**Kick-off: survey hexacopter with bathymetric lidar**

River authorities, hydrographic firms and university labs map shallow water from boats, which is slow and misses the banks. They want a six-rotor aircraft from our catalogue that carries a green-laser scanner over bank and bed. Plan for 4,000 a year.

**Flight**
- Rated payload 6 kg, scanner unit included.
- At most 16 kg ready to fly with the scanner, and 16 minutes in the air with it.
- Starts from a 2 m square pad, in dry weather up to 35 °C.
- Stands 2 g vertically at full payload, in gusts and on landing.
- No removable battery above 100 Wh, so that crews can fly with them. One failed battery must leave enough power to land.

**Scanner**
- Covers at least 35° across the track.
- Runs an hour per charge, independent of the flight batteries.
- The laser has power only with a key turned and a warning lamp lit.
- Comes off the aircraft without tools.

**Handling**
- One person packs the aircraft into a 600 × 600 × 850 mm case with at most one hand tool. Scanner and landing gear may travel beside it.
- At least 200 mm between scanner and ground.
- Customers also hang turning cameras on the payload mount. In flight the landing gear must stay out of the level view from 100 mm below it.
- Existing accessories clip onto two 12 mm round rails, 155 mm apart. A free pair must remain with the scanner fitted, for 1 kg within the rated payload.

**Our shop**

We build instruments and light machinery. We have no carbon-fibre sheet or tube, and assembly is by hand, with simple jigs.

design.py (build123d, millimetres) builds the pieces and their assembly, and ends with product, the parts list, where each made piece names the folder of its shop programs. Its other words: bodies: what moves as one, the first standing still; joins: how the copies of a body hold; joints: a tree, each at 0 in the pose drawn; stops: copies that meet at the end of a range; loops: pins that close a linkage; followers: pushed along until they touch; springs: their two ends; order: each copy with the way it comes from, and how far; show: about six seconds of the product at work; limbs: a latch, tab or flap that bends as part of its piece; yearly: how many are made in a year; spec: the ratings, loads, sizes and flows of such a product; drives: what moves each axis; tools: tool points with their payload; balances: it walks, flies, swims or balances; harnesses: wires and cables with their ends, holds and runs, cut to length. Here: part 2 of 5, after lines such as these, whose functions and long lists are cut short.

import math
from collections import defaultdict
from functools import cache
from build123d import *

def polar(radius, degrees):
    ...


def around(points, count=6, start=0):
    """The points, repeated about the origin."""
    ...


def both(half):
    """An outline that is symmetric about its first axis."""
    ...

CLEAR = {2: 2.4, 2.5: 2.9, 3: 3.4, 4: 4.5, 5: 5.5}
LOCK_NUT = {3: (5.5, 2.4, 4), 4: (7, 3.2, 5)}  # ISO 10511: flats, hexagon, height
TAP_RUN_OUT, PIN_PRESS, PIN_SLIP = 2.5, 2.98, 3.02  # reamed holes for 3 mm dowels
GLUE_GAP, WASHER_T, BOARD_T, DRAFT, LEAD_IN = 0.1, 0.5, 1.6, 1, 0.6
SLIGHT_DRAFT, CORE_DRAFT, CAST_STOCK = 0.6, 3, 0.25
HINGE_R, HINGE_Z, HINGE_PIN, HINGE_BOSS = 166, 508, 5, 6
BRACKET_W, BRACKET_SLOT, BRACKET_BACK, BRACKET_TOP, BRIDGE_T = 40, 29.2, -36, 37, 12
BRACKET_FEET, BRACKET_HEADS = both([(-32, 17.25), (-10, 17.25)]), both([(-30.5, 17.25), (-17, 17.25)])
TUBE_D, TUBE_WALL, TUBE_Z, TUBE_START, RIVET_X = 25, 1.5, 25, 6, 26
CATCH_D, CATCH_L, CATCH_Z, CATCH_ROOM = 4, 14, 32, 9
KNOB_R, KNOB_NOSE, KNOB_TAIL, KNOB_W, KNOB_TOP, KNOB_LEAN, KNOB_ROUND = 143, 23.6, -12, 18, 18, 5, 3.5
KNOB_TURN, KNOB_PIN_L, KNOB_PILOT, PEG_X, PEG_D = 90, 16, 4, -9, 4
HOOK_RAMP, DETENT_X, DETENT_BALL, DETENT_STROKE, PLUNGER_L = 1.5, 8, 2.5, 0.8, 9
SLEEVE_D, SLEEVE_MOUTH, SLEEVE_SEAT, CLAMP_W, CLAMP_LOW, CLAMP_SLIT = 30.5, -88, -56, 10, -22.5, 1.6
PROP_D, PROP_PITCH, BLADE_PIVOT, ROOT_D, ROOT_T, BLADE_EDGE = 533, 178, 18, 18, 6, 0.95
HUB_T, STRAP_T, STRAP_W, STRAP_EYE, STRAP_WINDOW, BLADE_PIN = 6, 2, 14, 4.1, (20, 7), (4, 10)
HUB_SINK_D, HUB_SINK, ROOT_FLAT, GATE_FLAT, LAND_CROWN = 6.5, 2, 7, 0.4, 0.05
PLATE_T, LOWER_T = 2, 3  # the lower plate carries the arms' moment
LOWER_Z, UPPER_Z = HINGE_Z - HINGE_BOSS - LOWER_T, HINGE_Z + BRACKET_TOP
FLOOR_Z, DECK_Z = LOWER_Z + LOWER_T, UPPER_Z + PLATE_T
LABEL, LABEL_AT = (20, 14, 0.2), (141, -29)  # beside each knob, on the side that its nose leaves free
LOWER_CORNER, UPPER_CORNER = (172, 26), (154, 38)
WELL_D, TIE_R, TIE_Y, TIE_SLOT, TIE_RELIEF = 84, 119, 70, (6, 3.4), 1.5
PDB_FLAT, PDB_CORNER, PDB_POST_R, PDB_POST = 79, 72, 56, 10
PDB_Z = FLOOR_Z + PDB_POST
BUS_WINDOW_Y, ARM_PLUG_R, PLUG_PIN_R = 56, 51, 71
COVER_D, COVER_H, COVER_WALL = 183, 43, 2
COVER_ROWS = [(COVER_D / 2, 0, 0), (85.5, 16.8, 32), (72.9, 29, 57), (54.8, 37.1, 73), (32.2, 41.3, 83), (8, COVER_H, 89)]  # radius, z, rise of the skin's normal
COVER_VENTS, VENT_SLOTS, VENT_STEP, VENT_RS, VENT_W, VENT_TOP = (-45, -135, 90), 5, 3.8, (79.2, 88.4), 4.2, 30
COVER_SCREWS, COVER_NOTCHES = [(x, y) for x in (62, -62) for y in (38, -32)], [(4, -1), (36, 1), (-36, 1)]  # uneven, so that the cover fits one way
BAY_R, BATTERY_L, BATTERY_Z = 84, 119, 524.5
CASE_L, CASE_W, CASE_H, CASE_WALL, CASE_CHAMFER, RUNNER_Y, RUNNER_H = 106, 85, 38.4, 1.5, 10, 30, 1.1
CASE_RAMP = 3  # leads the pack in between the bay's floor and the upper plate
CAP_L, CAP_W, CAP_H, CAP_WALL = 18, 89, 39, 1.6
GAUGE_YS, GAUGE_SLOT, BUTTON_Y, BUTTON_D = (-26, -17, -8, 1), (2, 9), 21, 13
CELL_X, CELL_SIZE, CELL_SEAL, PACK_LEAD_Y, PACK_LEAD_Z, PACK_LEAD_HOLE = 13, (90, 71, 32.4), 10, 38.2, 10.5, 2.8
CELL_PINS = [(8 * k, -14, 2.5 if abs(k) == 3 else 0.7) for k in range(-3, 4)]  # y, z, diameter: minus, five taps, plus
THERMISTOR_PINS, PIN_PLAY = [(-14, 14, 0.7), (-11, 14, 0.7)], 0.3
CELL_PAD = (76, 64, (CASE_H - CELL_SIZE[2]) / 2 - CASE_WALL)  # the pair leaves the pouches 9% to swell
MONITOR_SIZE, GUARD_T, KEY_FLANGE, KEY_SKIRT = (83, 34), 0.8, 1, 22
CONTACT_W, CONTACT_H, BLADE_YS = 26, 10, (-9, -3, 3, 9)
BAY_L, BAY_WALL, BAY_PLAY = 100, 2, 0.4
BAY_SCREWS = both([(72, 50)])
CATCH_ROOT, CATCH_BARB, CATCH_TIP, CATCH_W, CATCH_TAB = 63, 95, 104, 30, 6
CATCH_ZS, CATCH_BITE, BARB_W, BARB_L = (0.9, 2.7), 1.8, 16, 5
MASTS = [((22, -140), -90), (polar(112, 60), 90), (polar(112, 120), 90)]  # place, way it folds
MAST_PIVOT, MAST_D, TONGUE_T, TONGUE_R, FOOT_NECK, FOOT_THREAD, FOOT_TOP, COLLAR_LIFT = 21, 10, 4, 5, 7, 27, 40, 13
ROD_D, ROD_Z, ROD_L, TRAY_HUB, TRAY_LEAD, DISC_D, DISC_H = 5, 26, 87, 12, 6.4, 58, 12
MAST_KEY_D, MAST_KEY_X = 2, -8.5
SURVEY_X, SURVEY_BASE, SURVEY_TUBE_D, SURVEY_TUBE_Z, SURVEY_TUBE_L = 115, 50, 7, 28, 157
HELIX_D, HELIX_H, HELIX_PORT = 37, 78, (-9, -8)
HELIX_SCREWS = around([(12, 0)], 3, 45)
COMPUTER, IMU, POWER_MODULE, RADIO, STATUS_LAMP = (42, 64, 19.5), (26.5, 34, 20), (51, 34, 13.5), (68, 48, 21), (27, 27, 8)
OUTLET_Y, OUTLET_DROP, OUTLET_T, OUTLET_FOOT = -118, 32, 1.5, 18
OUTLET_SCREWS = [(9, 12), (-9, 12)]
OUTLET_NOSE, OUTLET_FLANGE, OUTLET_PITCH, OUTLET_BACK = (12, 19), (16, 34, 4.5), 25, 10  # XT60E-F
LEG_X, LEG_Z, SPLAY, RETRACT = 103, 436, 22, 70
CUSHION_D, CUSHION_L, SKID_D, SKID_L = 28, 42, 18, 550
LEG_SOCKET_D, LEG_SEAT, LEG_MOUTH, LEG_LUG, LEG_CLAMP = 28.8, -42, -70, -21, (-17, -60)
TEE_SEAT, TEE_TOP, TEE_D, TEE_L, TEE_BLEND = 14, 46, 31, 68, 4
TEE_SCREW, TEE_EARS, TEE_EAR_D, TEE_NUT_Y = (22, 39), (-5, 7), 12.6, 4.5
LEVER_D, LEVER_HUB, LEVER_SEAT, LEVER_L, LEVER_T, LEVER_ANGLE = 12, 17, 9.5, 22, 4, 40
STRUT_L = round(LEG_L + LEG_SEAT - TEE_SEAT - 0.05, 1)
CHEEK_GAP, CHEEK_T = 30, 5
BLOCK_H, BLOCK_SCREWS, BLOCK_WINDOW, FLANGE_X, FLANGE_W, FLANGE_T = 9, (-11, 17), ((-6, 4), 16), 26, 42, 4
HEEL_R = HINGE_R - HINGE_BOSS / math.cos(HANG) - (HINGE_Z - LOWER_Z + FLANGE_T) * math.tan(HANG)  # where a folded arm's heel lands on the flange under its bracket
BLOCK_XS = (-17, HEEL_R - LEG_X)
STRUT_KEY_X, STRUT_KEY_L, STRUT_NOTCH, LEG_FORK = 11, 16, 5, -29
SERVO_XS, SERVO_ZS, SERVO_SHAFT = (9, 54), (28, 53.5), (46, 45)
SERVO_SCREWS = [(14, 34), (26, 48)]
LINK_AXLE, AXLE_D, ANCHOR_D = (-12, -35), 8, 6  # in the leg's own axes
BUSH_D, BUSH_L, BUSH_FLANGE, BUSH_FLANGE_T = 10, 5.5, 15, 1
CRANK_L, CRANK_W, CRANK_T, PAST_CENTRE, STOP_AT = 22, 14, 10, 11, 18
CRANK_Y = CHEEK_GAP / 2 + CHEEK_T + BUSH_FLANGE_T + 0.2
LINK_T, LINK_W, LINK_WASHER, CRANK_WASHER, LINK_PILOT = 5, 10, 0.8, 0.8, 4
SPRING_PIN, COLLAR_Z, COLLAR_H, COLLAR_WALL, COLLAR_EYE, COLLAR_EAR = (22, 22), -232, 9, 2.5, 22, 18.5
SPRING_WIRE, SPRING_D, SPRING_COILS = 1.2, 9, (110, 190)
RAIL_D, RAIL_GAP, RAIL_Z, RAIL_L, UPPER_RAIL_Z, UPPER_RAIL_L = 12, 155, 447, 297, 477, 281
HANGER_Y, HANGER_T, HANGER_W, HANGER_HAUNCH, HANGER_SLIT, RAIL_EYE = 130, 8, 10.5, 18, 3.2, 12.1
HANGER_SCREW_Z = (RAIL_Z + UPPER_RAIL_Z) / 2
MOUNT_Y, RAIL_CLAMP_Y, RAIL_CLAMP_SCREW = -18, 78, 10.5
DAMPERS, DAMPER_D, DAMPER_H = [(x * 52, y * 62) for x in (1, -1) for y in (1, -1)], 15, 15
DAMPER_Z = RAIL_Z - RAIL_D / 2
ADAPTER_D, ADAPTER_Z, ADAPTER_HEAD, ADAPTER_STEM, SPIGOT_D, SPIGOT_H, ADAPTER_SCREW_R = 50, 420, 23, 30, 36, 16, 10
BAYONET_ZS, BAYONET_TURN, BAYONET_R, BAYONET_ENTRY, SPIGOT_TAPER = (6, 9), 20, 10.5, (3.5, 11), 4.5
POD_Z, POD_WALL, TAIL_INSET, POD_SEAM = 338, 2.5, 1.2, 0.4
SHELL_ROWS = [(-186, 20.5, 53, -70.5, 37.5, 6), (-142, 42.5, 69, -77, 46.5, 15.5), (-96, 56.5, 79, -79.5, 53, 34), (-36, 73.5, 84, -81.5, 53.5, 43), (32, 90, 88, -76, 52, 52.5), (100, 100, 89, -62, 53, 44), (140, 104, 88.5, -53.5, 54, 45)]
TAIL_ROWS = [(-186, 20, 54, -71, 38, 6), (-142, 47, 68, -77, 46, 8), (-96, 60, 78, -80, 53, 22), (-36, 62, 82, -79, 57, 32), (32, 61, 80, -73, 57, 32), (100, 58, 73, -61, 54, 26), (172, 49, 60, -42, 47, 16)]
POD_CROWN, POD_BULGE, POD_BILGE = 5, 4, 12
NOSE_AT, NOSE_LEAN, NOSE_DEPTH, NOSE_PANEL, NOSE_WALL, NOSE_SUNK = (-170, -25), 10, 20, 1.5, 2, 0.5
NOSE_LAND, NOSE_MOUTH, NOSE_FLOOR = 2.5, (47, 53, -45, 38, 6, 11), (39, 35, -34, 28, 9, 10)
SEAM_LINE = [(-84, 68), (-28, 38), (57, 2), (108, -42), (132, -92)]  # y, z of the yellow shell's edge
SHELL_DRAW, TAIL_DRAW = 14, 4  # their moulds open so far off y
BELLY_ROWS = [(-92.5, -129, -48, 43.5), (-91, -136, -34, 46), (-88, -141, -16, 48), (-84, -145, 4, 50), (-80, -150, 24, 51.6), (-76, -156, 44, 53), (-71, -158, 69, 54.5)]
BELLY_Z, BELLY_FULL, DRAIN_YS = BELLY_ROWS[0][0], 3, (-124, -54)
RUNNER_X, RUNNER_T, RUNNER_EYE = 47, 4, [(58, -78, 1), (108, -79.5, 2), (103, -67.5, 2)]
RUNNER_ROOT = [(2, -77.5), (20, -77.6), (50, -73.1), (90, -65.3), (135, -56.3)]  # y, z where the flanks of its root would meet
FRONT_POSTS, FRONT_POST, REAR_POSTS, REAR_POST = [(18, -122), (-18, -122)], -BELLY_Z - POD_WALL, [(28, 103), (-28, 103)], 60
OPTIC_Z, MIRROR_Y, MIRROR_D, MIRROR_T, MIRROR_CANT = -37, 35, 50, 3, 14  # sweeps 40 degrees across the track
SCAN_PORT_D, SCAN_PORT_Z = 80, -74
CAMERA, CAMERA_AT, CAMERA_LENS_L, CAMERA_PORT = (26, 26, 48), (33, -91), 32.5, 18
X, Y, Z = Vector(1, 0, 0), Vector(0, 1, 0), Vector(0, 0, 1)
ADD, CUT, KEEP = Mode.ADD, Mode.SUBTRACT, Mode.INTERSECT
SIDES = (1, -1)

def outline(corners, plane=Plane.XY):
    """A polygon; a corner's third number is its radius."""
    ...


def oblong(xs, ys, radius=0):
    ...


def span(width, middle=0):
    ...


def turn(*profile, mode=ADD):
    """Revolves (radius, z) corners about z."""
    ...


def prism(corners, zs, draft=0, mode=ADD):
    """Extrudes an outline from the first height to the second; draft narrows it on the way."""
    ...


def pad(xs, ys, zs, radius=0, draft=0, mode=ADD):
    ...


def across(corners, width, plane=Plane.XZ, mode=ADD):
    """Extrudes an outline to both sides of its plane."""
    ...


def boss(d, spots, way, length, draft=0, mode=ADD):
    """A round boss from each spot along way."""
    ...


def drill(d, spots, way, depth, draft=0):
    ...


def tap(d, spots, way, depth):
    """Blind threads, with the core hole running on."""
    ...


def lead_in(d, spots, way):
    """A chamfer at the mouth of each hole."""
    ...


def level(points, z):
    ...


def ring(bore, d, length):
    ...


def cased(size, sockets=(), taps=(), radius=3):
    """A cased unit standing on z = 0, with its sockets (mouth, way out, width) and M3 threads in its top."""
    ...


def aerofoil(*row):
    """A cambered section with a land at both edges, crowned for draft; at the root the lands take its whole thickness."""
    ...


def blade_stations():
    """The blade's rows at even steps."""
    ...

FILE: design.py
@cache
def make_ccw_blade():
    """Origin on its pivot; it turns anticlockwise, seen from above. The eye's full section runs on into the neck, and tapers to the aerofoil without a step."""
    flank = [(ROOT_D / 2 - abs(side) * LAND_CROWN * ROOT_T, side * ROOT_T / 2) for side in (-1, 0, 1)]
    with BuildPart() as blade:
        with BuildSketch(Plane.YZ) as half:
            with BuildLine():
                Spline(*flank)
                Polyline(flank[-1], (0, ROOT_T / 2), (0, -ROOT_T / 2), flank[0])
            make_face()
        extrude(amount=ROOT_FLAT)
        mirror(about=Plane.XZ)
        revolve(half.sketch, Axis.Z, 180)
        split(bisect_by=Plane.YZ.offset(GATE_FLAT - ROOT_D / 2))  # a flat for the gate
        add(Solid.make_loft([aerofoil(*row) for row in blade_stations()]))
        drill(BLADE_PIN[0] + 0.2, [(0, 0, -ROOT_T / 2)], Z, ROOT_T)
    return blade.part


@cache
def make_cw_blade():
    with BuildPart() as blade:
        add(make_ccw_blade())
        mirror(about=Plane.XZ, mode=Mode.REPLACE)
    return blade.part


# Centre frame


def on_arms(points):
    """Points of a hinge bracket, at all six arms."""
    return around([(HINGE_R + x, y) for x, y in points])


def frame_outline(corner):
    return [(*p, 4) for p in around([(corner[0], -corner[1]), corner])]


@cache
def make_lower_plate():
    holes = on_arms(BRACKET_FEET) + around([(PDB_POST_R, 0)], 6, 30) + [(x, OUTLET_Y + y) for x, y in OUTLET_SCREWS]
    with BuildPart() as plate:
        with BuildSketch():
            add(outline(frame_outline(LOWER_CORNER)))
            Circle(WELL_D / 2, mode=CUT)
            with PolarLocations(HEEL_R + 9.8, 6):
                RectangleRounded(20, BRACKET_SLOT + 2.4, 1.6, mode=CUT)
            with PolarLocations(TIE_R, 6):
                with Locations((0, 5), (0, -5)):
                    SlotOverall(*TIE_SLOT, mode=CUT)
            with Locations(*around([(BAY_R + x, y) for x, y in BAY_SCREWS], 6, 30)):
                Circle(1.5, mode=CUT)
            with Locations(*holes):
                Circle(CLEAR[3] / 2, mode=CUT)
        extrude(amount=LOWER_T)
    return plate.part


@cache
def make_upper_plate():
    with BuildPart() as plate:
        with BuildSketch():
            add(outline(frame_outline(UPPER_CORNER)))
            with Locations((0, BUS_WINDOW_Y)):
                SlotOverall(40, 22, mode=CUT)
            with Locations(*on_arms(BRACKET_HEADS)):
                Circle(CLEAR[3] / 2, mode=CUT)
            with Locations(*(place for place, _ in MASTS), (SURVEY_X, 0)):
                Circle(CLEAR[4] / 2, mode=CUT)
            with Locations(*(Vector(place) + Vector(polar(MAST_KEY_X, fold)) for place, fold in MASTS)):
                Circle(MAST_KEY_D / 2 + 0.025, mode=CUT)
            with PolarLocations(KNOB_R, 6):
                Circle(CLEAR[5] / 2, mode=CUT)
                with Locations((DETENT_X + 3, 0)):
                    SlotCenterToCenter(6, 4.6, mode=CUT)
                SlotArc(Edge.make_circle(-PEG_X, start_angle=181, end_angle=179 + KNOB_TURN), PEG_D + 0.4, mode=CUT)
            with Locations(*COVER_SCREWS):
                Circle(CLEAR[3] / 2, mode=CUT)
            with Locations(*((x + side * 3.5, way * TIE_Y) for x, way in COVER_NOTCHES for side in SIDES)):
                SlotOverall(*TIE_SLOT, rotation=90, mode=CUT)
        extrude(amount=PLATE_T)
    return plate.part


def cover_body(inset):
    """A round shoulder that runs into a shallow crown."""
    rows = [Vector(radius, z) - Vector(polar(inset, rise)) for radius, z, rise in COVER_ROWS]
    return Solid.make_loft([Wire.make_circle(row.X, Plane.XY.offset(row.Y)) for row in rows])


def cover_openings():
    """Vent slots in the shoulder, and the notches that the antenna leads pass."""
    with BuildPart() as openings:
        for angle in (middle + VENT_STEP * (k - VENT_SLOTS // 2) for middle in COVER_VENTS for k in range(VENT_SLOTS)):
            prism(around(oblong(VENT_RS, span(VENT_W)), 1, angle), (0, VENT_TOP), CORE_DRAFT)
        for x, side in COVER_NOTCHES:
            across([(x - 6.4, 0), (x + 6.4, 0), (x + 6, 8, 3), (x - 6, 8, 3)], 24, Plane.XZ.offset(-side * cover_rim(x)))
    return openings.part


def cover_rim(x):
    return math.sqrt(COVER_D**2 / 4 - x**2)


@cache
def make_top_cover():
    """A smooth dome. Its screws go down wells into posts on the upper plate."""
    with BuildPart() as cover:
        add(cover_body(0))
        add([cover_body(COVER_WALL), cover_openings()], mode=CUT)
        add([Solid.make_cone(4.9, 5.6, COVER_H, Plane((*spot, PDB_POST))) & cover_body(COVER_WALL / 2) for spot in COVER_SCREWS])
        drill(CLEAR[3], level(COVER_SCREWS, PDB_POST), Z, COVER_WALL)
        drill(6.6, level(COVER_SCREWS, PDB_POST + COVER_WALL), Z, COVER_H, -DRAFT)
    return cover.part


@cache
def make_distribution_board():
    half = (PDB_FLAT - PDB_CORNER * math.cos(math.radians(30))) / math.sin(math.radians(30))
    with BuildPart() as board:
        prism(around(both([(PDB_CORNER, -half)])), (0, BOARD_T))
        drill(3.2, around([(PDB_POST_R, 0, 0), *both([(PLUG_PIN_R, BLADE_YS[0], 0)])], 6, 30), Z, BOARD_T)
    return board.part


@cache
def make_flight_computer():
    front, rear, z = -COMPUTER[1] / 2, COMPUTER[1] / 2, COMPUTER[2] / 2
    return cased(COMPUTER, [((x, front, z), -Y, 6.6) for x in (-13, 0, 13)] + [((0, rear, z), Y, 20.4)])


@cache
def make_inertial_unit():
    return cased(IMU, [((0, IMU[1] / 2, IMU[2] / 2), Y, 6.6)])


@cache
def make_power_module():
    return cased(POWER_MODULE)


@cache
def make_radio():
    with BuildPart() as radio:
        add(cased(RADIO, [((0, -RADIO[1] / 2, RADIO[2] / 2), -Y, 9.2)]))
        for x in range(-24, 25, 6):  # cooling ribs
            pad(span(3, x), span(RADIO[1] - 12), (0, 2), mode=CUT)
    return radio.part


@cache
def make_status_lamp():
    return cased(STATUS_LAMP)


@cache
def make_warning_label():
    with BuildPart() as label:
        pad(span(LABEL[0]), span(LABEL[1]), (0, LABEL[2]), 2)
    return label.part


@cache
def make_outlet_bracket():
    """An angle under the lower plate: its foot lies along +y under z = 0, its face hangs at y = 0."""
    t, low = OUTLET_T, -OUTLET_DROP - OUTLET_FLANGE[1] / 2
    with BuildPart() as bracket:
        across([(0, 0, 2 * t), (OUTLET_FOOT, 0), (OUTLET_FOOT, -t), (t, -t, t), (t, low), (0, low)], 30, Plane.YZ)
        drill(3.4, level(OUTLET_SCREWS, 0), -Z, t)
        across(oblong(span(OUTLET_NOSE[0] + 0.4), span(OUTLET_NOSE[1] + 0.4, -OUTLET_DROP)), 4 * t, mode=CUT)
        drill(CLEAR[2.5], [(0, 0, z) for z in span(OUTLET_PITCH, -OUTLET_DROP)], Y, t)
    return bracket.part


@cache
def make_power_outlet():
    """XT60 panel socket; z points out of the panel."""
    with BuildPart() as outlet:
        pad(span(OUTLET_NOSE[0]), span(OUTLET_NOSE[1]), (-OUTLET_T, 9), 2)
        pad(span(OUTLET_FLANGE[0]), span(OUTLET_FLANGE[1]), (-OUTLET_T, -OUTLET_T - OUTLET_FLANGE[2]), 6)
        pad(span(8.4), span(15.8), (-OUTLET_BACK, -OUTLET_T))
        drill(2.5, [(0, y, -OUTLET_T) for y in span(OUTLET_PITCH)], -Z, OUTLET_FLANGE[2])
        drill(4.2, [(0, 3.6, 9), (0, -3.6, 9)], -Z, 7)
    return outlet.part


# Battery


def case_outline(out, length):
    """The pack's plan with its cut corners, grown by out."""
    return both([(length, CASE_W / 2 + out), (CASE_CHAMFER - 0.4 * out, CASE_W / 2 + out), (-out, CASE_W / 2 - CASE_CHAMFER + 0.4 * out)])


def bay_room():
    with BuildPart() as room:
        prism(case_outline(BAY_PLAY + 0.4, CATCH_TIP + 20), (UPPER_Z - FLOOR_Z, BAY_WALL), 0.55)
        fillet(room.edges().filter_by(lambda edge: edge.center().Z < CASE_H and edge.center().X < BAY_L), BAY_WALL / 2)
    return room.part


@cache
def make_battery_bay():
    """A tray that the upper plate closes; its window centres it on the plug. A long tongue in its floor catches the pack, and lets go when its tab is pressed back."""
    high, barb, (under, over) = UPPER_Z - FLOOR_Z, BATTERY_Z - FLOOR_Z - CASE_H / 2 + CATCH_BITE, CATCH_ZS
    rib, wall = BATTERY_Z - FLOOR_Z + 2, CASE_W / 2 + BAY_PLAY + 1
    lean = (BATTERY_Z - FLOOR_Z - BAY_WALL) * math.tan(math.radians(0.55))
    with BuildPart() as bay:
        for end in (0, high):
            prism(case_outline(BAY_PLAY + BAY_WALL + 0.3, BAY_L), (BAY_WALL, end), 0.55)
        for x, y in BAY_SCREWS:
            pad(span(10, x), span(11, y - math.copysign(1, y)), (BAY_WALL, 0), 2)
        boss(6.2, level(BAY_SCREWS, BAY_WALL), Z, 7, DRAFT)
        drill(2.5, level(BAY_SCREWS, 0), Z, BAY_WALL + 7)
        add(bay_room(), mode=CUT)
        for side in SIDES:  # wedges centre the pack to 0.15 before the blades meet, and ribs stop it short of the plug
            guide = side * (CASE_W / 2 + 0.15 - lean)
            prism([(CASE_CHAMFER + 1, side * wall), (CASE_CHAMFER + 1, guide), (CASE_CHAMFER + 12, guide), (CASE_CHAMFER + 24, side * (wall - 0.7)), (CASE_CHAMFER + 24, side * wall)], (BAY_WALL, rib), 0.55)
            pad((-1.5, lean), span(6, side * 24), (BAY_WALL, rib), draft=0.55)
        pad(span(10), span(CONTACT_W + 1.1), (high, BATTERY_Z - FLOOR_Z - CONTACT_H / 2 - 1), draft=DRAFT, mode=CUT)
        across([(BAY_L - 5, BAY_WALL), (BAY_L, BAY_WALL), (BAY_L, BAY_WALL - 1)], CASE_W, mode=CUT)
        pad((CATCH_ROOT, CATCH_TIP), span(CATCH_W + 4), (0, BAY_WALL), mode=CUT)
        across([(CATCH_ROOT - 8, under), (CATCH_TIP, under), (CATCH_TIP, BAY_WALL), (BAY_L + 1, over), (CATCH_ROOT - 4, over), (CATCH_ROOT - 8, BAY_WALL)], CATCH_W)
        pad((CATCH_TIP - BAY_WALL, CATCH_TIP), span(BARB_W), (under, -CATCH_TAB), draft=DRAFT)
        loft([outline(oblong((CATCH_BARB, CATCH_BARB + BARB_L), span(BARB_W)), Plane.XY.offset(over)), outline(oblong((CATCH_BARB + 0.02, CATCH_BARB + 0.8), span(BARB_W - 0.4)), Plane.XY.offset(barb))], ruled=True)
        pad((16, CATCH_ROOT - 18), span(44), (0, BAY_WALL), 8, mode=CUT)
    return bay.part


def case_ramp(inset):
    low = inset - CASE_H / 2
    across([(-CASE_CHAMFER, low + 2 * CASE_RAMP), (-CASE_CHAMFER, low - CASE_RAMP), (2 * CASE_CHAMFER - 2, low - CASE_RAMP)], 2 * CASE_W, mode=CUT)


def case_end():
    """The open end leans, so that the mould's halves shut on a taper."""
    return Plane((CASE_L, 0, 0), z_dir=X.rotate(Axis.Y, CORE_DRAFT))


def case_room():
    with BuildPart() as room:
        prism(case_outline(-CASE_WALL, CASE_L + 20), (0, CASE_WALL - CASE_H / 2), 0.6)
        case_ramp(CASE_WALL)
        fillet(room.edges().filter_by(lambda edge: edge.center().Z < -1 and edge.center().X < CASE_L), CASE_WALL / 2)
        pad((CATCH_BARB - 1.8, BATTERY_L - CAP_L), span(BARB_W + 5), (-CASE_H / 2, CATCH_BITE + 1.4 - CASE_H / 2), draft=DRAFT, mode=CUT)  # roofs the barb's pocket
    return room.part


@cache
def make_case_half():
    """Two of them, rim to rim on z = 0, close round the cells. The side walls run on into the end cap."""
    low, end = -CASE_H / 2, BATTERY_L - CAP_L
    with BuildPart() as half:
        prism(case_outline(0, CASE_L), (0, low), 0.6)
        case_ramp(0)
        add(case_room(), mode=CUT)
        split(bisect_by=case_end(), keep=Keep.BOTTOM)
        pad((end, CASE_L), span(CASE_W), (low, low + CASE_WALL), mode=CUT)
        for side in SIDES:
            across([(CASE_CHAMFER, low), (CASE_CHAMFER + 8, low - RUNNER_H), (end - 3, low - RUNNER_H), (end - 1, low)], 1.2, Plane.XZ.offset(side * RUNNER_Y))
        pad((CATCH_BARB - 0.3, CATCH_BARB + BARB_L - 0.3), span(BARB_W + 2), (low, low + CATCH_BITE + 0.3), mode=CUT)
        pad(span(6), span(CONTACT_W + 0.4), (0, -CONTACT_H / 2 - 0.05), draft=DRAFT, mode=CUT)
    return half.part


@cache
def make_cell_pad():
    with BuildPart() as cushion:
        pad(span(CELL_PAD[0]), span(CELL_PAD[1]), (0, CELL_PAD[2]), 3)
    return cushion.part


def cap_room():
    with BuildPart() as room:
        pad(span(CASE_W + 0.3), span(CASE_H - 2 * CASE_WALL + 0.5), (0, CAP_L - CAP_WALL), 0, 0.55)
        fillet(room.edges().filter_by(lambda edge: edge.center().Z > 1), CASE_WALL / 2)
    return room.part


def gauge_openings(zs, button):
    for y in GAUGE_YS:
        pad(span(GAUGE_SLOT[0], y), span(GAUGE_SLOT[1]), zs, 0.8, mode=CUT)
    drill(button, [(BUTTON_Y, 0, zs[0])], Z, zs[1] - zs[0])


@cache
def make_end_cap():
    """Its mouth lies on z = 0, its face looks up z."""
    with BuildPart() as cap:
        pad(span(CAP_W), span(CAP_H), (0, CAP_L), 2, 0.55)
        chamfer(cap.edges().group_by(Axis.Z)[-1], 0.8)
        add(cap_room(), mode=CUT)
        for side in SIDES:  # ribs for the guard plate
            pad(span(MONITOR_SIZE[0] - 6), span(1.2, side * 13), (CAP_L - CAP_WALL, CAP_L - CAP_WALL - KEY_FLANGE))
        gauge_openings((CAP_L - CAP_WALL, CAP_L), BUTTON_D + 0.6)
    return cap.part


@cache
def make_guard_plate():
    with BuildPart() as guard:
        pad(span(MONITOR_SIZE[0]), span(MONITOR_SIZE[1]), (0, GUARD_T), 2)
        gauge_openings((0, GUARD_T), KEY_SKIRT - 4)
    return guard.part


@cache
def make_power_key():
    """A soft key: its flange lies under z = 0, its stem stops just short of the switch."""
    r = BUTTON_D / 2
    with BuildPart() as key:
        turn((0, CAP_WALL), (r - 2.5, CAP_WALL), (r - 2, CAP_WALL + 0.5), (r - 0.4, CAP_WALL + 0.5), (r - 0.1, CAP_WALL + 0.2), (r, 0), (KEY_SKIRT / 2, 0), (KEY_SKIRT / 2, -KEY_FLANGE), (2.2, -KEY_FLANGE), (2, -4.3), (0, -4.3))
    return key.part


@cache
def make_monitor_board():
    with BuildPart() as board:
        pad(span(MONITOR_SIZE[0]), span(MONITOR_SIZE[1]), (0, BOARD_T))
        drill(PACK_LEAD_HOLE, [(PACK_LEAD_Y, 0, 0), (-PACK_LEAD_Y, PACK_LEAD_Z, 0)], Z, BOARD_T)
        for x, y, d in CELL_PINS + THERMISTOR_PINS:
            drill(d + PIN_PLAY, [(x, y, 0)], Z, BOARD_T)
    return board.part


@cache
def make_cell_stack():
    """Its tabs are welded to a header, whose pins pass through the monitor board and are soldered on its open face."""
    length, width, high = CELL_SIZE
    end = CELL_X + length
    with BuildPart() as cells:
        pad((CELL_X, end), span(width), span(high), 3)
        for side in SIDES:
            pad((end - CELL_SEAL, end), span(width), span(high / 6, side * high / 2), mode=CUT)  # the pouches' flat top seals
            for k in range(1, 6):  # six pouches
                pad((CELL_X, end), span(2, side * width / 2), span(0.6, high * (k / 6 - 0.5)), mode=CUT)
        pad((end, CASE_L), span(width - 14), span(high))
        pad((CASE_L - 1.5, CASE_L), span(width), span(high - 9), mode=CUT)  # room for the legs of the key's switch
        for y, z, d in CELL_PINS + THERMISTOR_PINS:
            boss(d, [(CASE_L, y, z)], X, BOARD_T + 1)
    return cells.part


@cache
def make_pack_socket():
    with BuildPart() as socket:
        pad((0, 9), span(CONTACT_W), span(CONTACT_H))
        pad((CASE_WALL + 0.15, CASE_WALL + 1.6), span(CONTACT_W + 3), span(CONTACT_H + 4))
        for y in BLADE_YS:
            prism([(x, y + aside) for x, aside in both([(0, 1.3), (1.5, 0.6), (7.5, 0.6)])], span(7), mode=CUT)
        prism(both([(0, 1.9), (1.5, 1.3), (8.2, 1.3)]), (1.4, 4.4), mode=CUT)
    return socket.part


@cache
def make_bay_plug():
    with BuildPart() as plug:
        pad((-18, -6), span(CONTACT_W), (PDB_Z + BOARD_T - BATTERY_Z, 0))
        pad((-18, -0.8), span(CONTACT_W), span(CONTACT_H))
        for y in BLADE_YS:
            prism([(x, y + aside) for x, aside in both([(-1, 0.55), (6, 0.55), (7, 0.2)])], span(6))
        prism(both([(-1, 1), (6.6, 1), (7.8, 0.4)]), (1.9, 3.9))  # key: a pack that is upside down stops short of the blades
    return plug.part


# Masts


@cache
def make_mast_base():
    """The collar seats on the step under the fork; a pin in the flange keeps the heading."""
    seat, top = MAST_PIVOT - TONGUE_R, MAST_PIVOT + TONGUE_R - 0.5
    with BuildPart() as base:
        turn((0, 0), (11, 0), (11, 2.5), (6.5, 6), (6.5, seat), (MAST_D / 2, seat), (MAST_D / 2, top - 0.5), (MAST_D / 2 - 0.5, top), (0, top))
        pad(span(2 * MAST_D), span(TONGUE_T + 0.1), (seat, top), mode=CUT)
        drill(PIN_PRESS, [(0, -MAST_D, MAST_PIVOT)], Y, 2 * MAST_D)
        drill(MAST_KEY_D - 0.02, [(MAST_KEY_X, 0, 0)], Z, seat)
        tap(4, [(0, 0, 0)], Z, 8)
    return base.part

@cache
def make_mast_foot():
    """Origin on its pivot. The tongue's one square corner stops it upright; it folds toward +x."""
    r = MAST_D / 2
    with BuildPart() as foot:
        turn((0, -TONGUE_R + 0.03), (r, -TONGUE_R + 0.03), (r, FOOT_THREAD - 0.8), (r - 0.8, FOOT_THREAD), (r - 1.4, FOOT_TOP), (0, FOOT_TOP))
        for side in SIDES:
            pad(span(2 * MAST_D), (side * TONGUE_T / 2, side * MAST_D), (-TONGUE_R, FOOT_NECK), mode=CUT)
        with BuildSketch(Plane.XZ):
            Rectangle(MAST_D, MAST_D, align=(Align.MIN, Align.MAX))
            Circle(TONGUE_R - 0.03, mode=CUT)
        extrude(amount=TONGUE_T, both=True, mode=CUT)
        drill(3.1, [(0, -r, 0)], Y, MAST_D)
        drill(ROD_D + 0.1, [(0, 0, ROD_Z)], Z, FOOT_TOP)
    return foot.part


@cache
def make_mast_collar():
    """M10 x 1 on the foot; its skirt comes down over the fork."""
    r, top = MAST_D / 2, FOOT_NECK + 6
    with BuildPart() as collar:
        turn((r + 0.5, -TONGUE_R), (6.6, -TONGUE_R), (7, 0.4 - TONGUE_R), (7, top - 1), (6, top), (r, top), (r, FOOT_NECK), (r + 0.05, FOOT_NECK), (r + 0.05, 0.45 - TONGUE_R))
    return collar.part


@cache
def make_mast_rod():
    return ring(0, ROD_D, ROD_L)


@cache
def make_disc_tray():
    """Origin on the rod's end. A spoked tray for the antenna head."""
    with BuildPart() as tray:
        turn((0, -TRAY_HUB), (3.8, -TRAY_HUB), (4.6, -2), (8, 0), (DISC_D / 2 - 4.2, 0), (DISC_D / 2 - 4, 2), (0, 2))
        drill(ROD_D + GLUE_GAP, [(0, 0, 0)], -Z, TRAY_HUB, -SLIGHT_DRAFT)
        drill(11, around([(15.5, 0, 0)]), Z, 2)
        drill(3.2, around([(0, TRAY_LEAD, 2)], 2), -Z, 5)
    return tray.part


@cache
def make_navigation_head():
    r = DISC_D / 2
    with BuildPart() as head:
        turn((0, 0), (r, 0, 2), (r, DISC_H - 4, 3), (r - 10, DISC_H, 20), (0, DISC_H))
    return head.part


@cache
def make_survey_mast_base():
    with BuildPart() as base:
        turn((0, 0), (9, 0), (9, 3), (6, 8), (6, 24), (5, 28), (5, SURVEY_BASE - 0.5), (4.5, SURVEY_BASE), (0, SURVEY_BASE))
        drill(SURVEY_TUBE_D + 0.1, [(0, 0, SURVEY_TUBE_Z)], Z, SURVEY_BASE)
        tap(4, [(0, 0, 0)], Z, 8)
    return base.part


@cache
def make_survey_mast():
    return ring(SURVEY_TUBE_D - 2, SURVEY_TUBE_D, SURVEY_TUBE_L)


@cache
def make_antenna_seat():
    """Origin on the mast's end."""
    with BuildPart() as seat:
        turn((0, -14), (5, -14), (5, 0), (HELIX_D / 2 - 1, 0), (HELIX_D / 2, 1), (HELIX_D / 2, 4), (0, 4))
        drill(SURVEY_TUBE_D + 0.1, [(0, 0, 0)], -Z, 14)
        drill(10, [(*HELIX_PORT, 0)], Z, 4)
        drill(CLEAR[3], level(HELIX_SCREWS, 0), Z, 4)
    return seat.part


@cache
def make_survey_antenna():
    r = HELIX_D / 2
    with BuildPart() as antenna:
        turn((0, 0), (r, 0), (r, 3), (r - 1, 4), (r - 1, 40), (r - 3, HELIX_H, 13), (0, HELIX_H))
        boss(6.3, [(*HELIX_PORT, 0)], -Z, 8)  # SMA socket
        drill(3, level(HELIX_SCREWS, 0), Z, 6)
    return antenna.part


# Legs


def linkage(raised=0):
    """Link axle and crank pin, from the leg's pivot, and the link's length. Down, the crank stands just past centre."""
    shaft, down = Vector(SERVO_SHAFT), Vector(LINK_AXLE).rotate(Axis.Z, SPLAY)
    pin = shaft + (down - shaft).normalized().rotate(Axis.Z, -PAST_CENTRE) * CRANK_L
    length, axle = (pin - down).length, down.rotate(Axis.Z, raised)
    if raised:
        reach = (axle - shaft).length
        pin = shaft + (axle - shaft).normalized().rotate(Axis.Z, math.degrees(math.acos((reach**2 + CRANK_L**2 - length**2) / (2 * reach * CRANK_L)))) * CRANK_L
    return axle, pin, length


def heading(way):
    return math.degrees(math.atan2(way.Y, way.X))


def crank_stop():
    way = (linkage()[1] - Vector(SERVO_SHAFT)).normalized()
    return tuple(Vector(SERVO_SHAFT) + way * STOP_AT + way.rotate(Axis.Z, -90) * (CRANK_W / 2 + 1.5))[:2]


def leg_stop():
    """The pin that the back of the raised leg's fork meets."""
    top, foot = Vector(7, 8), Vector(LEG_SOCKET_D / 2, -34)
    back = (foot - top).normalized()
    return tuple((top + back * 27 + back.rotate(Axis.Z, 90) * 1.5).rotate(Axis.Z, SPLAY + RETRACT))[:2]


def block_screws():
    return [(x, LOWER_Z - LEG_Z - BLOCK_H / 2) for x in BLOCK_SCREWS]


def block_feet():
    return [(HINGE_R - LEG_X + x, y) for x, y in BRACKET_FEET]


@cache
def make_retract_block():
    """Hangs under z = 0, between the cheeks. Its flange is screwed through the lower plate into the hinge bracket, which spreads the leg's moment over both plates."""
    half = CHEEK_GAP / 2
    with BuildPart() as block:
        prism(both([(BLOCK_XS[1], half - 1.2), (FLANGE_X + 1, half - 1.2, 6.5), (FLANGE_X - 3.5, half), (BLOCK_XS[0], half)]), (-BLOCK_H, 0))  # narrower between the screw heads
        prism(both([(BLOCK_XS[1], FLANGE_W / 2, 2), (FLANGE_X, FLANGE_W / 2, 2), (FLANGE_X, half, 3.2), (0, half)]), (-FLANGE_T, 0))
        pad(BLOCK_WINDOW[0], span(BLOCK_WINDOW[1]), (-BLOCK_H, 0), 4, mode=CUT)
        pad(span(TIE_SLOT[0] + 1, TIE_R - LEG_X), span(14), (-TIE_RELIEF, 0), 3.2, mode=CUT)  # the harness tie passes here
        drill(CLEAR[3], level(block_feet(), 0), -Z, FLANGE_T)
        for side in SIDES:
            tap(4, [(x, side * CHEEK_GAP / 2, -BLOCK_H / 2) for x in BLOCK_SCREWS], -Y * side, 9)
    return block.part


@cache
def make_retract_cheek():
    top, step = LOWER_Z - LEG_Z - 0.3, FLANGE_X - 3.5
    with BuildPart() as cheek:
        prism([(BLOCK_XS[0], top, 1), (BLOCK_XS[0], 10, 6), (-7, -8, 6), (7, -8, 6), (31, 18, 8), (SERVO_XS[1], SERVO_ZS[0] - 1, 3), (SERVO_XS[1], SERVO_ZS[1], 3), (step, SERVO_ZS[1], 2), (step, top, 2)], (0, CHEEK_T))
        prism([(-10, 14, 3), (9, 14, 3), (5, 45, 3), (-10, 45, 3)], (0, CHEEK_T), mode=CUT)
        drill(HINGE_PIN + 0.03, [(0, 0, 0)], Z, CHEEK_T)
        drill(BUSH_D, [(*SERVO_SHAFT, 0)], Z, CHEEK_T)
        drill(CLEAR[4], level(block_screws(), 0), Z, CHEEK_T)
        drill(CLEAR[3], level([*SERVO_SCREWS, SPRING_PIN], 0), Z, CHEEK_T)
        drill(PIN_PRESS, level([crank_stop(), leg_stop()], 0), Z, CHEEK_T)
    return cheek.part


@cache
def make_crank_bush():
    """Its flange stands on z = 0. It takes the landing's thrust off the servo's own bearings."""
    bore, r = AXLE_D / 2 + 0.02, BUSH_D / 2 + 0.02
    with BuildPart() as bush:
        turn((bore, BUSH_FLANGE_T - BUSH_L), (r, BUSH_FLANGE_T - BUSH_L), (r, 0), (BUSH_FLANGE / 2, 0), (BUSH_FLANGE / 2, BUSH_FLANGE_T), (bore, BUSH_FLANGE_T))
    return bush.part


@cache
def make_retract_servo():
    with BuildPart() as servo:
        across(oblong(SERVO_XS, SERVO_ZS, 3), CHEEK_GAP)
        drill(AXLE_D + 0.06, [(SERVO_SHAFT[0], -CHEEK_GAP / 2, SERVO_SHAFT[1])], Y, CHEEK_GAP)
        for side in SIDES:
            drill(3, [(x, side * CHEEK_GAP / 2, z) for x, z in SERVO_SCREWS], -Y * side, 7)
    return servo.part


@cache
def make_servo_shaft():
    """Along z, with a flatted, tapped end for each crank."""
    end = CRANK_Y + CRANK_T - 0.3
    with BuildPart() as shaft:
        boss(AXLE_D, [(0, 0, -CRANK_Y)], Z, 2 * CRANK_Y)
        with BuildSketch():
            SlotOverall(AXLE_D - 0.2, AXLE_D - 3)
        extrude(amount=end, both=True)
        drill(3, [(0, 0, -end), (0, 0, end - 8.5)], Z, 8.5)
    return shaft.part


@cache
def make_retract_crank():
    with BuildPart() as crank:
        with BuildSketch():
            SlotCenterPoint((CRANK_L / 2, 0), (CRANK_L, 0), CRANK_W)
            SlotOverall(AXLE_D - 0.15, AXLE_D - 2.95, mode=CUT)
        extrude(amount=CRANK_T)
        drill(4, [(CRANK_L, 0, 0)], Z, CRANK_T)
        drill(HINGE_PIN, [(CRANK_L, 0, CRANK_T)], -Z, LINK_PILOT)  # carries the link screw's shoulder
    return crank.part


@cache
def make_retract_link():
    length = linkage()[2]
    with BuildPart() as link:
        with BuildSketch():
            SlotCenterPoint((length / 2, 0), (length, 0), LINK_W)
        extrude(amount=LINK_T)
        drill(HINGE_PIN + 0.03, [(0, 0, 0), (length, 0, 0)], Z, LINK_T)
    return link.part


@cache
def make_link_axle():
    half = CRANK_Y + CRANK_T
    with BuildPart() as axle:
        boss(AXLE_D, [(0, 0, -half)], Z, 2 * half)
        chamfer(axle.edges().filter_by(GeomType.CIRCLE), 0.3)
        for side in SIDES:
            tap(4, [(0, 0, side * half)], -Z * side, LINK_PILOT + 8)
            drill(HINGE_PIN, [(0, 0, side * half)], -Z * side, LINK_PILOT)
    return axle.part


@cache
def make_spring_anchor():
    """Spaces the cheeks; the spring hooks into its groove."""
    half = CHEEK_GAP / 2
    with BuildPart() as anchor:
        boss(ANCHOR_D, [(0, 0, -half)], Z, CHEEK_GAP)
        chamfer(anchor.edges().filter_by(GeomType.CIRCLE), 0.3)
        turn(*oblong((2, ANCHOR_D), span(1.6)), mode=CUT)
        for side in SIDES:
            tap(3, [(0, 0, side * half)], -Z * side, 6.5)
    return anchor.part


@cache
def make_leg_socket():
    """Origin on the pivot; the strut goes in from -z onto a pin that sets the skid straight, and is clamped across the slit."""
    r = LEG_SOCKET_D / 2
    with BuildPart() as socket:
        across([(-7, 8, 6), (LEG_LUG, -33, 6), (LEG_LUG, LEG_SEAT), (r, LEG_SEAT), (r, -34, 6), (7, 8, 6)], LEG_SOCKET_D)
        with BuildSketch(Plane.XY.offset(LEG_MOUTH)):
            Circle(r)
            add(outline(both([polar(r, 120), (LEG_LUG, (r + LEG_LUG / 2) / math.sin(math.radians(120)))])))
        extrude(amount=LEG_SEAT - LEG_MOUTH)
        across(oblong(span(19), (LEG_FORK, 20), 5.5), 50, Plane.YZ, CUT)
        across(oblong(span(3.2), (LEG_MOUTH - 5, LEG_SEAT - 3), 1.55), 12, Plane.YZ.offset(LEG_LUG + 5), CUT)
        drill(TUBE_D + 0.1, [(0, 0, LEG_MOUTH)], Z, LEG_SEAT - LEG_MOUTH)
        drill(HINGE_PIN + 0.03, [(0, -r, 0)], Y, LEG_SOCKET_D)
        lead_in(HINGE_PIN + 0.03, [(0, -r, 0)], Y)
        lead_in(TUBE_D + 0.1, [(0, 0, LEG_MOUTH)], Z)
        drill(PIN_PRESS, [(STRUT_KEY_X, 0, LEG_SEAT)], Z, LEG_FORK - LEG_SEAT)
        drill(AXLE_D + 0.03, [(LINK_AXLE[0], -r, LINK_AXLE[1])], Y, LEG_SOCKET_D)
        x, z = LEG_CLAMP
        drill(3, [(x, 0, z)], Y, r)
        drill(CLEAR[3], [(x, 0, z)], -Y, r)
        drill(6.2, [(x, -5, z)], -Y, r)
    return socket.part


@cache
def make_leg_strut():
    """From its upper end, whose notch takes the pin in the socket."""
    with BuildPart() as strut:
        add(ring(TUBE_D - 2 * TUBE_WALL, TUBE_D, STRUT_L))
        notch = both([(STRUT_NOTCH, 1.55, 1.3), (1, 1.55), (0, 2.5)])
        across([(y, z, *radius) for z, y, *radius in notch], 6, Plane.YZ.offset(TUBE_D / 2), CUT)
    return strut.part


@cache
def make_skid():
    return ring(SKID_D - 2 * TUBE_WALL, SKID_D, SKID_L)


@cache
def make_skid_cushion():
    return ring(SKID_D, CUSHION_D, CUSHION_L)


def tube_plug(tube, head, high):
    r = tube / 2 - TUBE_WALL + 0.045
    with BuildPart() as plug:
        turn((0, -10), (r - 0.6, -10), (r, -8), (r, 0), (head / 2, 0), (head / 2, high, 3), (0, high))
    return plug.part


def tee_cores():
    """As moulded: from either end the skid's bore, and from above the strut's seat with its slit."""
    cores = [Solid.make_cone(SKID_D / 2 + 0.05, SKID_D / 2 + 0.6, 60, Plane((0, 0, 0), z_dir=Y * side)) for side in SIDES]
    with BuildPart() as seat:
        turn((0, 5), (9.8, 5), (TUBE_D / 2 - TUBE_WALL, TEE_SEAT), (TUBE_D / 2 - 0.35, TEE_SEAT), (TUBE_D / 2 + 0.25, TEE_TOP + 30), (0, TEE_TOP + 30))
        extrude(outline([(y, z) for z, y in both([(TEE_SEAT + 8, 0.9), (TEE_TOP + 30, 1.5)])], Plane.YZ), TEE_D)
        add(cores, mode=CUT)
    return *cores, seat.part


def tee_pin(side):
    """The clamp screw's hole through one ear; the rear ear traps the nut."""
    x, z = TEE_SCREW
    with BuildPart() as pin:
        boss(4.3, [(x, 0, z)], Y * side, 8, -SLIGHT_DRAFT)
        boss(10 if side > 0 else LEVER_D + 1.4, [(x, TEE_EARS[side > 0], z)], Y * side, TEE_L / 2, -SLIGHT_DRAFT)
        if side > 0:
            extrude(outline(around([((LOCK_NUT[4][0] + 0.1) / math.sqrt(3), 0)]), Plane((x, TEE_NUT_Y, z), X, Y)), 4, taper=-SLIGHT_DRAFT)
    return pin.part


@cache
def make_skid_tee(moulded=False):
    """Origin on the skid's axis, which runs along y. The lever's screw draws two ears together, and so the slit neck onto the strut; that seat is bored after moulding."""
    (x, z), r = TEE_SCREW, TEE_EAR_D / 2
    with BuildPart() as ears:
        across([(0, z - r - 0.4), (x + r, z - r, r - 0.3), (x + r, z + r, r - 0.3), (0, z + r + 0.4)], TEE_D)
        prism([(0, TEE_EARS[0] - 0.45), (x + r + 1, TEE_EARS[0] - 0.05), (x + r + 1, TEE_EARS[1] + 0.05), (0, TEE_EARS[1] + 0.45)], (0, TEE_TOP), mode=KEEP)
    with BuildPart() as tee:
        revolve(outline([(0, -TEE_L / 2), (SKID_D / 2 + 1.8, -TEE_L / 2), (SKID_D / 2 + 3, -22), (SKID_D / 2 + 3, 22), (SKID_D / 2 + 1.8, TEE_L / 2), (0, TEE_L / 2)]), Axis.Y)
        turn((0, 0), (10.5, 0), (TEE_D / 2, TEE_SEAT + 4), (TEE_D / 2, TEE_TOP), (0, TEE_TOP))
        fillet(tee.edges().filter_by(GeomType.BSPLINE), TEE_BLEND)
        add(ears.part)
        add([*tee_cores(), *map(tee_pin, SIDES)], mode=CUT)
        if not moulded:
            drill(TUBE_D + 0.1, [(0, 0, TEE_SEAT)], Z, TEE_TOP)
            lead_in(TUBE_D + 0.1, [(0, 0, TEE_TOP)], -Z)
    return tee.part


@cache
def make_clamp_lever():
    """Its hub bears on z = 0 and holds the clamp screw's hexagon head; the blade stands clear of the tee, so that it turns all round."""
    with BuildPart() as lever:
        boss(LEVER_D, [(0, 0, LEVER_HUB)], -Z, LEVER_HUB, 2 * DRAFT)
        prism(both([(0, 5), (LEVER_L / 2, 3.2, 20), (LEVER_L + 4, 4.2, 3.5)]), (LEVER_HUB, LEVER_HUB - LEVER_T), CORE_DRAFT)
        prism(around([((LOCK_NUT[4][0] + 0.2) / math.sqrt(3), 0)]), (LEVER_HUB, LEVER_SEAT), SLIGHT_DRAFT, CUT)
        drill(4.4, [(0, 0, LEVER_SEAT)], -Z, LEVER_SEAT, SLIGHT_DRAFT)
    return lever.part


@cache
def make_spring_collar(moulded=False):
    """A slit ring with two ears toward -y, which are drilled for its screw. The spring hooks round the bar of its eye, at +x."""
    middle = COLLAR_H / 2
    with BuildPart() as collar:
        for way, end in ((Z, COLLAR_H), (-Z, 0)):
            boss(TUBE_D + 2 * COLLAR_WALL, [(0, 0, middle)], way, middle, DRAFT)
            pad(span(CLAMP_W), (-COLLAR_EAR - 4.5, 0), (middle, end), 1.5, SLIGHT_DRAFT)
            for side in SIDES:
                pad((0, COLLAR_EYE + 4), span(3, side * 3), (middle, end), 1.2, DRAFT)
        boss(4, [(COLLAR_EYE, -2, middle)], Y, 4)
        for way, end in ((Z, COLLAR_H), (-Z, 0)):
            drill(TUBE_D + 0.04, [(0, 0, middle)], way, middle, -SLIGHT_DRAFT)
            lead_in(TUBE_D, [(0, 0, end)], -way)
            pad(span(2), (-2 * COLLAR_EAR, 0), (middle, end), draft=-DRAFT, mode=CUT)
        if not moulded:
            drill(CLEAR[3], [(-CLAMP_W / 2, -COLLAR_EAR, middle)], X, CLAMP_W)
    return collar.part


def spring_ends():
    return Vector(SPRING_PIN), Vector(COLLAR_EYE, COLLAR_Z + COLLAR_H / 2).rotate(Axis.Z, SPLAY)


@cache
def make_leg_spring():
    length, eye = (spring_ends()[1] - spring_ends()[0]).length, 2 + SPRING_WIRE / 2 + 0.02
    with BuildPart() as spring:
        turn(*oblong((SPRING_D / 2 - SPRING_WIRE, SPRING_D / 2), SPRING_COILS))
        for hook, coil, way in ((0, SPRING_COILS[0] + 2, -1), (length, SPRING_COILS[1] - 2, 1)):
            with BuildLine(Plane.XZ) as path:
                Line((eye, coil), (eye, hook))
                ThreePointArc((eye, hook), (0, hook + way * eye), (-eye, hook))
            with BuildSketch(Plane((eye, 0, coil))):
                Circle(SPRING_WIRE / 2)
            sweep(path=path.wire())
            pad((eye - 1, SPRING_D / 2 - 0.5), span(SPRING_WIRE + 0.2), span(SPRING_WIRE, coil))
    return spring.part


# Payload mount


def hanger_foot(points):
    """Points under the hinge bracket at 60 degrees, given by radius and offset, in the axes of its hanger."""
    return [(x - RAIL_GAP / 2, y - HANGER_Y, *more) for x, y, *more in around(points, 1, 60)]


@cache
def make_rail_hanger(cast=False):
    """A die casting that hangs under z = 0 with an eye for each rail; one screw across its slit stem clamps both. Its foot is screwed through the lower plate into the hinge bracket, and stops the folded arm."""
    eyes, screw = [(0, 0, z - LOWER_Z) for z in (RAIL_Z, UPPER_RAIL_Z)], HANGER_SCREW_Z - LOWER_Z
    foot = hanger_foot(both([(HEEL_R, FLANGE_W / 2, 2), (HEEL_R - 7, FLANGE_W / 2, 2), (HEEL_R - 17, 6, 2)]))
    with BuildSketch(Plane.XZ) as stem:
        Rectangle(HANGER_W, LOWER_Z - RAIL_Z, align=(Align.CENTER, Align.MAX))
        with Locations(*((x, z) for x, _, z in eyes)):
            Circle(RAIL_D / 2 + 2.5)
        fillet([v for v in stem.vertices() if v.Y < -1 and abs(v.X) < HANGER_W / 2 + 0.5], 3)
    with BuildPart() as hanger:
        across([(-20, -FLANGE_T), (0, -FLANGE_T - 1.2), (20, -FLANGE_T)], HANGER_HAUNCH, Plane.YZ)
        prism(foot, (-2 * FLANGE_T, 0), mode=KEEP)
        prism(foot, (-FLANGE_T, 0), 2 * DRAFT)
        for side in SIDES:
            face = Plane((0, side * HANGER_T / 2, 0), X, -Y * side)
            extrude(stem.sketch, HANGER_T / 2, Y * side, taper=2 * DRAFT)
            for wide, zs, depth in ((HANGER_SLIT, span(UPPER_RAIL_Z - RAIL_Z, side * screw), HANGER_T / 2), (5, span(7, side * -10), 2.5)):  # slit, and a recess in the neck
                extrude(outline(oblong(span(wide), zs, 1.2), face), depth, taper=CORE_DRAFT, mode=CUT)
            mouths = [Vector(eye) + face.origin for eye in eyes]
            drill(RAIL_EYE - 2 * CAST_STOCK, mouths, -Y * side, HANGER_T / 2, CORE_DRAFT)
            drill(RAIL_EYE + 2 * LEAD_IN, mouths, -Y * side, 2 * LEAD_IN, 45)
        drill(CLEAR[3], level(hanger_foot([(HINGE_R + x, y) for x, y in BRACKET_FEET[1:3]]), -FLANGE_T), Z, FLANGE_T, -CORE_DRAFT)
        if not cast:
            drill(RAIL_EYE, mouths, Y, HANGER_T)
            drill(CLEAR[3], [(-HANGER_W / 2, 0, screw)], X, HANGER_W)
    return hanger.part


@cache
def make_mirrored_rail_hanger(cast=False):
    with BuildPart() as hanger:
        add(make_rail_hanger(cast))
        mirror(about=Plane.YZ, mode=Mode.REPLACE)
    return hanger.part


@cache
def make_payload_rail():
    return ring(RAIL_D - 2 * TUBE_WALL, RAIL_D, RAIL_L)


@cache
def make_upper_rail():
    return ring(RAIL_D - 2 * TUBE_WALL, RAIL_D, UPPER_RAIL_L)


@cache
def make_rail_clamp():
    """A saddle over the rail; it stops short of the plate, so that its screws squeeze the rail."""
    r, end = RAIL_D / 2, RAIL_CLAMP_SCREW + 4
    with BuildPart() as clamp:
        across([(-end, r - 0.4), (-end, -2), (-r, -r - 3, 4), (r, -r - 3, 4), (end, -2), (end, r - 0.4)], HANGER_T)
        with BuildSketch(Plane.XZ):
            SlotCenterPoint((0, r), (0, 0), RAIL_D)
        extrude(amount=HANGER_T, both=True, mode=CUT)
        drill(3, around([(RAIL_CLAMP_SCREW, 0, r)], 2), -Z, 2 * RAIL_D)
    return clamp.part


def rail_clamps():
    return [(x * RAIL_GAP / 2, y * RAIL_CLAMP_Y) for x in SIDES for y in SIDES]


@cache
def make_damper_base():
    wide, waist, end = RAIL_GAP / 2 + RAIL_CLAMP_SCREW + 6, RAIL_GAP / 2 - 10, RAIL_CLAMP_Y + 9
    with BuildPart() as plate:
        prism(both([(waist, end - 42, 12), (wide, end - 18, 5), (wide, end, 5), (-wide, end, 5), (-wide, end - 18, 5), (-waist, end - 42, 12)]), (0, PLATE_T))
        pad(span(76), span(100), (0, PLATE_T), 20, mode=CUT)
        drill(CLEAR[3], [(x + side * RAIL_CLAMP_SCREW, y, 0) for x, y in rail_clamps() for side in SIDES], Z, PLATE_T)
        drill(CLEAR[4], level(DAMPERS, 0), Z, PLATE_T)
    return plate.part


@cache
def make_floating_plate():
    x, y = DAMPERS[0]
    with BuildPart() as plate:
        prism(both([(x - 14, y - 40, 30), (x + 10, y - 6, 6), (x + 10, y + 10, 6), (x - 6, y + 10, 6), (0, y - 18, 30), (6 - x, y + 10, 6), (-x - 10, y + 10, 6), (-x - 10, y - 6, 6), (14 - x, y - 40, 30)]), (0, 2 * PLATE_T))
        drill(CLEAR[4], level(DAMPERS + around([(ADAPTER_SCREW_R, 0)], 3, 90), 0), Z, 2 * PLATE_T)
    return plate.part


@cache
def make_damper():
    r = DAMPER_D / 2
    with BuildPart() as damper:
        turn((0, 0), (r, 0), (r, 2), (r - 1, DAMPER_H / 2, 8), (r, DAMPER_H - 2), (r, DAMPER_H), (0, DAMPER_H))
        drill(4, [(0, 0, 0), (0, 0, DAMPER_H - 5)], Z, 5)
    return damper.part


@cache
def make_pod_adapter():
    """Its mouth lies on z = 0. The pod's spigot goes in and is turned until its pins lie at the ends of the bayonet slots, which carry it;
    they differ in height, so that it fits one way. A thumb screw keeps it from turning back."""
    r, top = ADAPTER_D / 2, DAMPER_Z + DAMPER_H - ADAPTER_Z
    with BuildPart() as adapter:
        turn((0, SPIGOT_H + 0.5), (SPIGOT_D / 2, SPIGOT_H + 0.5), (SPIGOT_D / 2, 1), (SPIGOT_D / 2 + 1, 0), (r - 1, 0), (r, 1), (r, ADAPTER_HEAD - 2), (r - 2, ADAPTER_HEAD), (ADAPTER_STEM / 2, ADAPTER_HEAD, 2), (ADAPTER_STEM / 2, top), (0, top))
        tap(4, around([(ADAPTER_SCREW_R, 0, top)], 3, 90), -Z, 8)
        drill(5.3, [(0, 0, SPIGOT_H / 2)], -X, r)
        for side, z in zip(SIDES, BAYONET_ZS):
            (near, far), pin = BAYONET_ENTRY, CATCH_D / 2 + 0.03
            slot = [(pin, z - pin, 2.02), (pin, z + pin + 0.6, 2.02), (-far, z + pin + 0.6, 2.5), (-far, 1), (-far - 2, -1), (2 - near, -1), (-near, 1), (-near, z - pin - 0.6), (1.5 - near, z - pin)]
            across([(side * x, *rest) for x, *rest in slot], r - 10, Plane.XZ.offset(-side * (r + 12) / 2), CUT)
    return adapter.part


@cache
def make_thumb_screw():
    with BuildPart() as screw:
        turn((0, -16), (2, -16), (2.5, -15.4), (2.5, 0), (5, 0), (5, 7.5), (10, 7.5, 0.6), (10, 11.5, 0.6), (0, 11.5))
    return screw.part


# Lidar pod


def rounded_trapezium(plane, top, wide, low, narrow, shoulder, bilge, inset=0):
    """Four gently bowed sides and four round corners, as one smooth outline."""
    top, wide, low, narrow = top - inset, wide - 1.1 * inset, low + inset, narrow - 0.85 * inset
    corners = [Vector(wide, top - POD_CROWN), Vector(-wide, top - POD_CROWN), Vector(-narrow, low + 1), Vector(narrow, low + 1)]
    flank = Vector((wide + narrow) / 2 + POD_BULGE, (top + low) / 2)
    bows = [Vector(0, top + 0.6 * POD_CROWN), Vector(-flank.X, flank.Y), Vector(0, low - 0.6), flank]
    toward = lambda k, bow: corners[k] + (bow - corners[k]).normalized() * ((shoulder, shoulder, bilge, bilge)[k] - 0.8 * inset)
    curves = []
    for k in range(4):
        curves += [(toward(k, bows[k - 1]), corners[k], toward(k, bows[k])), (toward(k, bows[k]), bows[k], toward((k + 1) % 4, bows[k]))]
    return Wire([Edge.make_bezier(*(plane.from_local_coords(p) for p in curve)) for curve in curves])


def pod_loft(rows, inset):
    return Solid.make_loft([rounded_trapezium(Plane.XZ.offset(-y), *row, POD_BILGE, inset) for y, *row in rows])


@cache
def shell_body(inset):
    return pod_loft(SHELL_ROWS, inset)


@cache
def tail_body(inset):
    return pod_loft(TAIL_ROWS, TAIL_INSET + inset)


def nose_plane(depth=0):
    """Its normal points forward and a little down."""
    return Plane((0, NOSE_AT[0] + depth, NOSE_AT[1]), X, (0, *polar(-1, NOSE_LEAN)))


def behind_seam(shift):
    """All that lies above and behind the yellow shell's edge."""
    line = [(y + shift, z + shift) for y, z in SEAM_LINE]
    with BuildPart() as room:
        with BuildSketch(Plane.YZ):
            with BuildLine():
                Spline(*line)
                Polyline(line[-1], (260, -160), (260, 160), (-140, 160), line[0])
            make_face()
        extrude(amount=150, both=True)
    return room.part


def shell_draw():
    """The way that the shell's core leaves it, and that the chassis slides out of it."""
    return Y.rotate(Axis.X, SHELL_DRAW)


@cache
def belly(inset):
    """A low swelling round the camera, which flares into the flanks and runs out along the floor."""
    sections = []
    for k, (z, front, rear, half) in enumerate(BELLY_ROWS):
        aside, lift = inset * min(0.1 + 0.45 * k, 1), inset * max(1 - 0.15 * k, 0.6)
        ways = [Vector(polar(1, 15 * step)) for step in range(24)]
        ways = [way / (abs(way.X) ** BELLY_FULL + abs(way.Y) ** BELLY_FULL) ** (1 / BELLY_FULL) for way in ways]
        sections.append(Wire([Edge.make_spline([Vector(-(half - aside) * way.Y, (front + rear) / 2 + ((rear - front) / 2 - aside) * way.X, z + lift) for way in ways], periodic=True, parameters=list(range(25)))]))
    return Solid.make_loft(sections)


def pod_room(inset):
    """What the yellow shell holds, behind the land of its mouth."""
    with BuildPart() as room:
        add(shell_body(inset).split(nose_plane(NOSE_LAND * inset / POD_WALL), Keep.BOTTOM))
        add([belly(inset), *(screw_trough(x, POD_WALL - inset) for x, _ in REAR_POSTS)])
    return room.part


def pod_mouth():
    """It narrows toward the front."""
    return Solid.make_loft([rounded_trapezium(nose_plane(), *NOSE_MOUTH, -depth / 30).translate(shell_draw() * depth) for depth in (-1, NOSE_LAND + 0.5)], True)


def runner(x):
    """A fin that the pod stands on; it thickens toward its heel, and flares into the floor."""
    out = math.copysign(1, x)
    with BuildPart() as fin:
        prism([(x + aside, y) for y, aside in both([(-6, 0.6), (136, RUNNER_T / 2)])], (-90, -50))
        across([(-6, -76), (-6, -79), (14, -82), (135, -86.5), (135, -51), (106, -56), (60, -65)], 2 * RUNNER_T, Plane.YZ.offset(x), KEEP)
        across(RUNNER_EYE, 2 * RUNNER_T, Plane.YZ.offset(x), CUT)
        loft([outline([(x, z), (x + 4.5 * out, z + 6.5), (x - 6 * out, z + 4.5)], Plane.XZ.offset(-y)) for y, z in RUNNER_ROOT], ruled=True)
    return fin.part


def scan_port():
    """The opening under the scan window"""
    down = shell_draw().rotate(Axis.X, -90)
    with BuildPart() as port:
        boss(SCAN_PORT_D, [Vector(0, MIRROR_Y, SCAN_PORT_Z) - down * 5], down, 60, -CORE_DRAFT)
    return port.part


def screw_trough(x, out):
    """A flat for a rear post, which runs out at the shell's edge and drains it"""
    with BuildPart() as trough:
        loft([outline(oblong(span(wide + 2 * out, x), (-REAR_POST - out, -45), 1.2 + out), Plane.XZ.offset(-y)) for y, wide in ((88, 9.5), (128, 11))])
    return trough.part


def shell_holes():
    """Diameter and mouth: for the camera, the posts' screws"""
    under = [(CAMERA_PORT + 2, CAMERA_AT), *((CLEAR[3], at) for at in (*FRONT_POSTS, *((0, y) for y in DRAIN_YS)))]
    return [(d, (*at, BELLY_Z)) for d, at in under] + [(CLEAR[3], at) for at in level(REAR_POSTS, -REAR_POST - POD_WALL)]
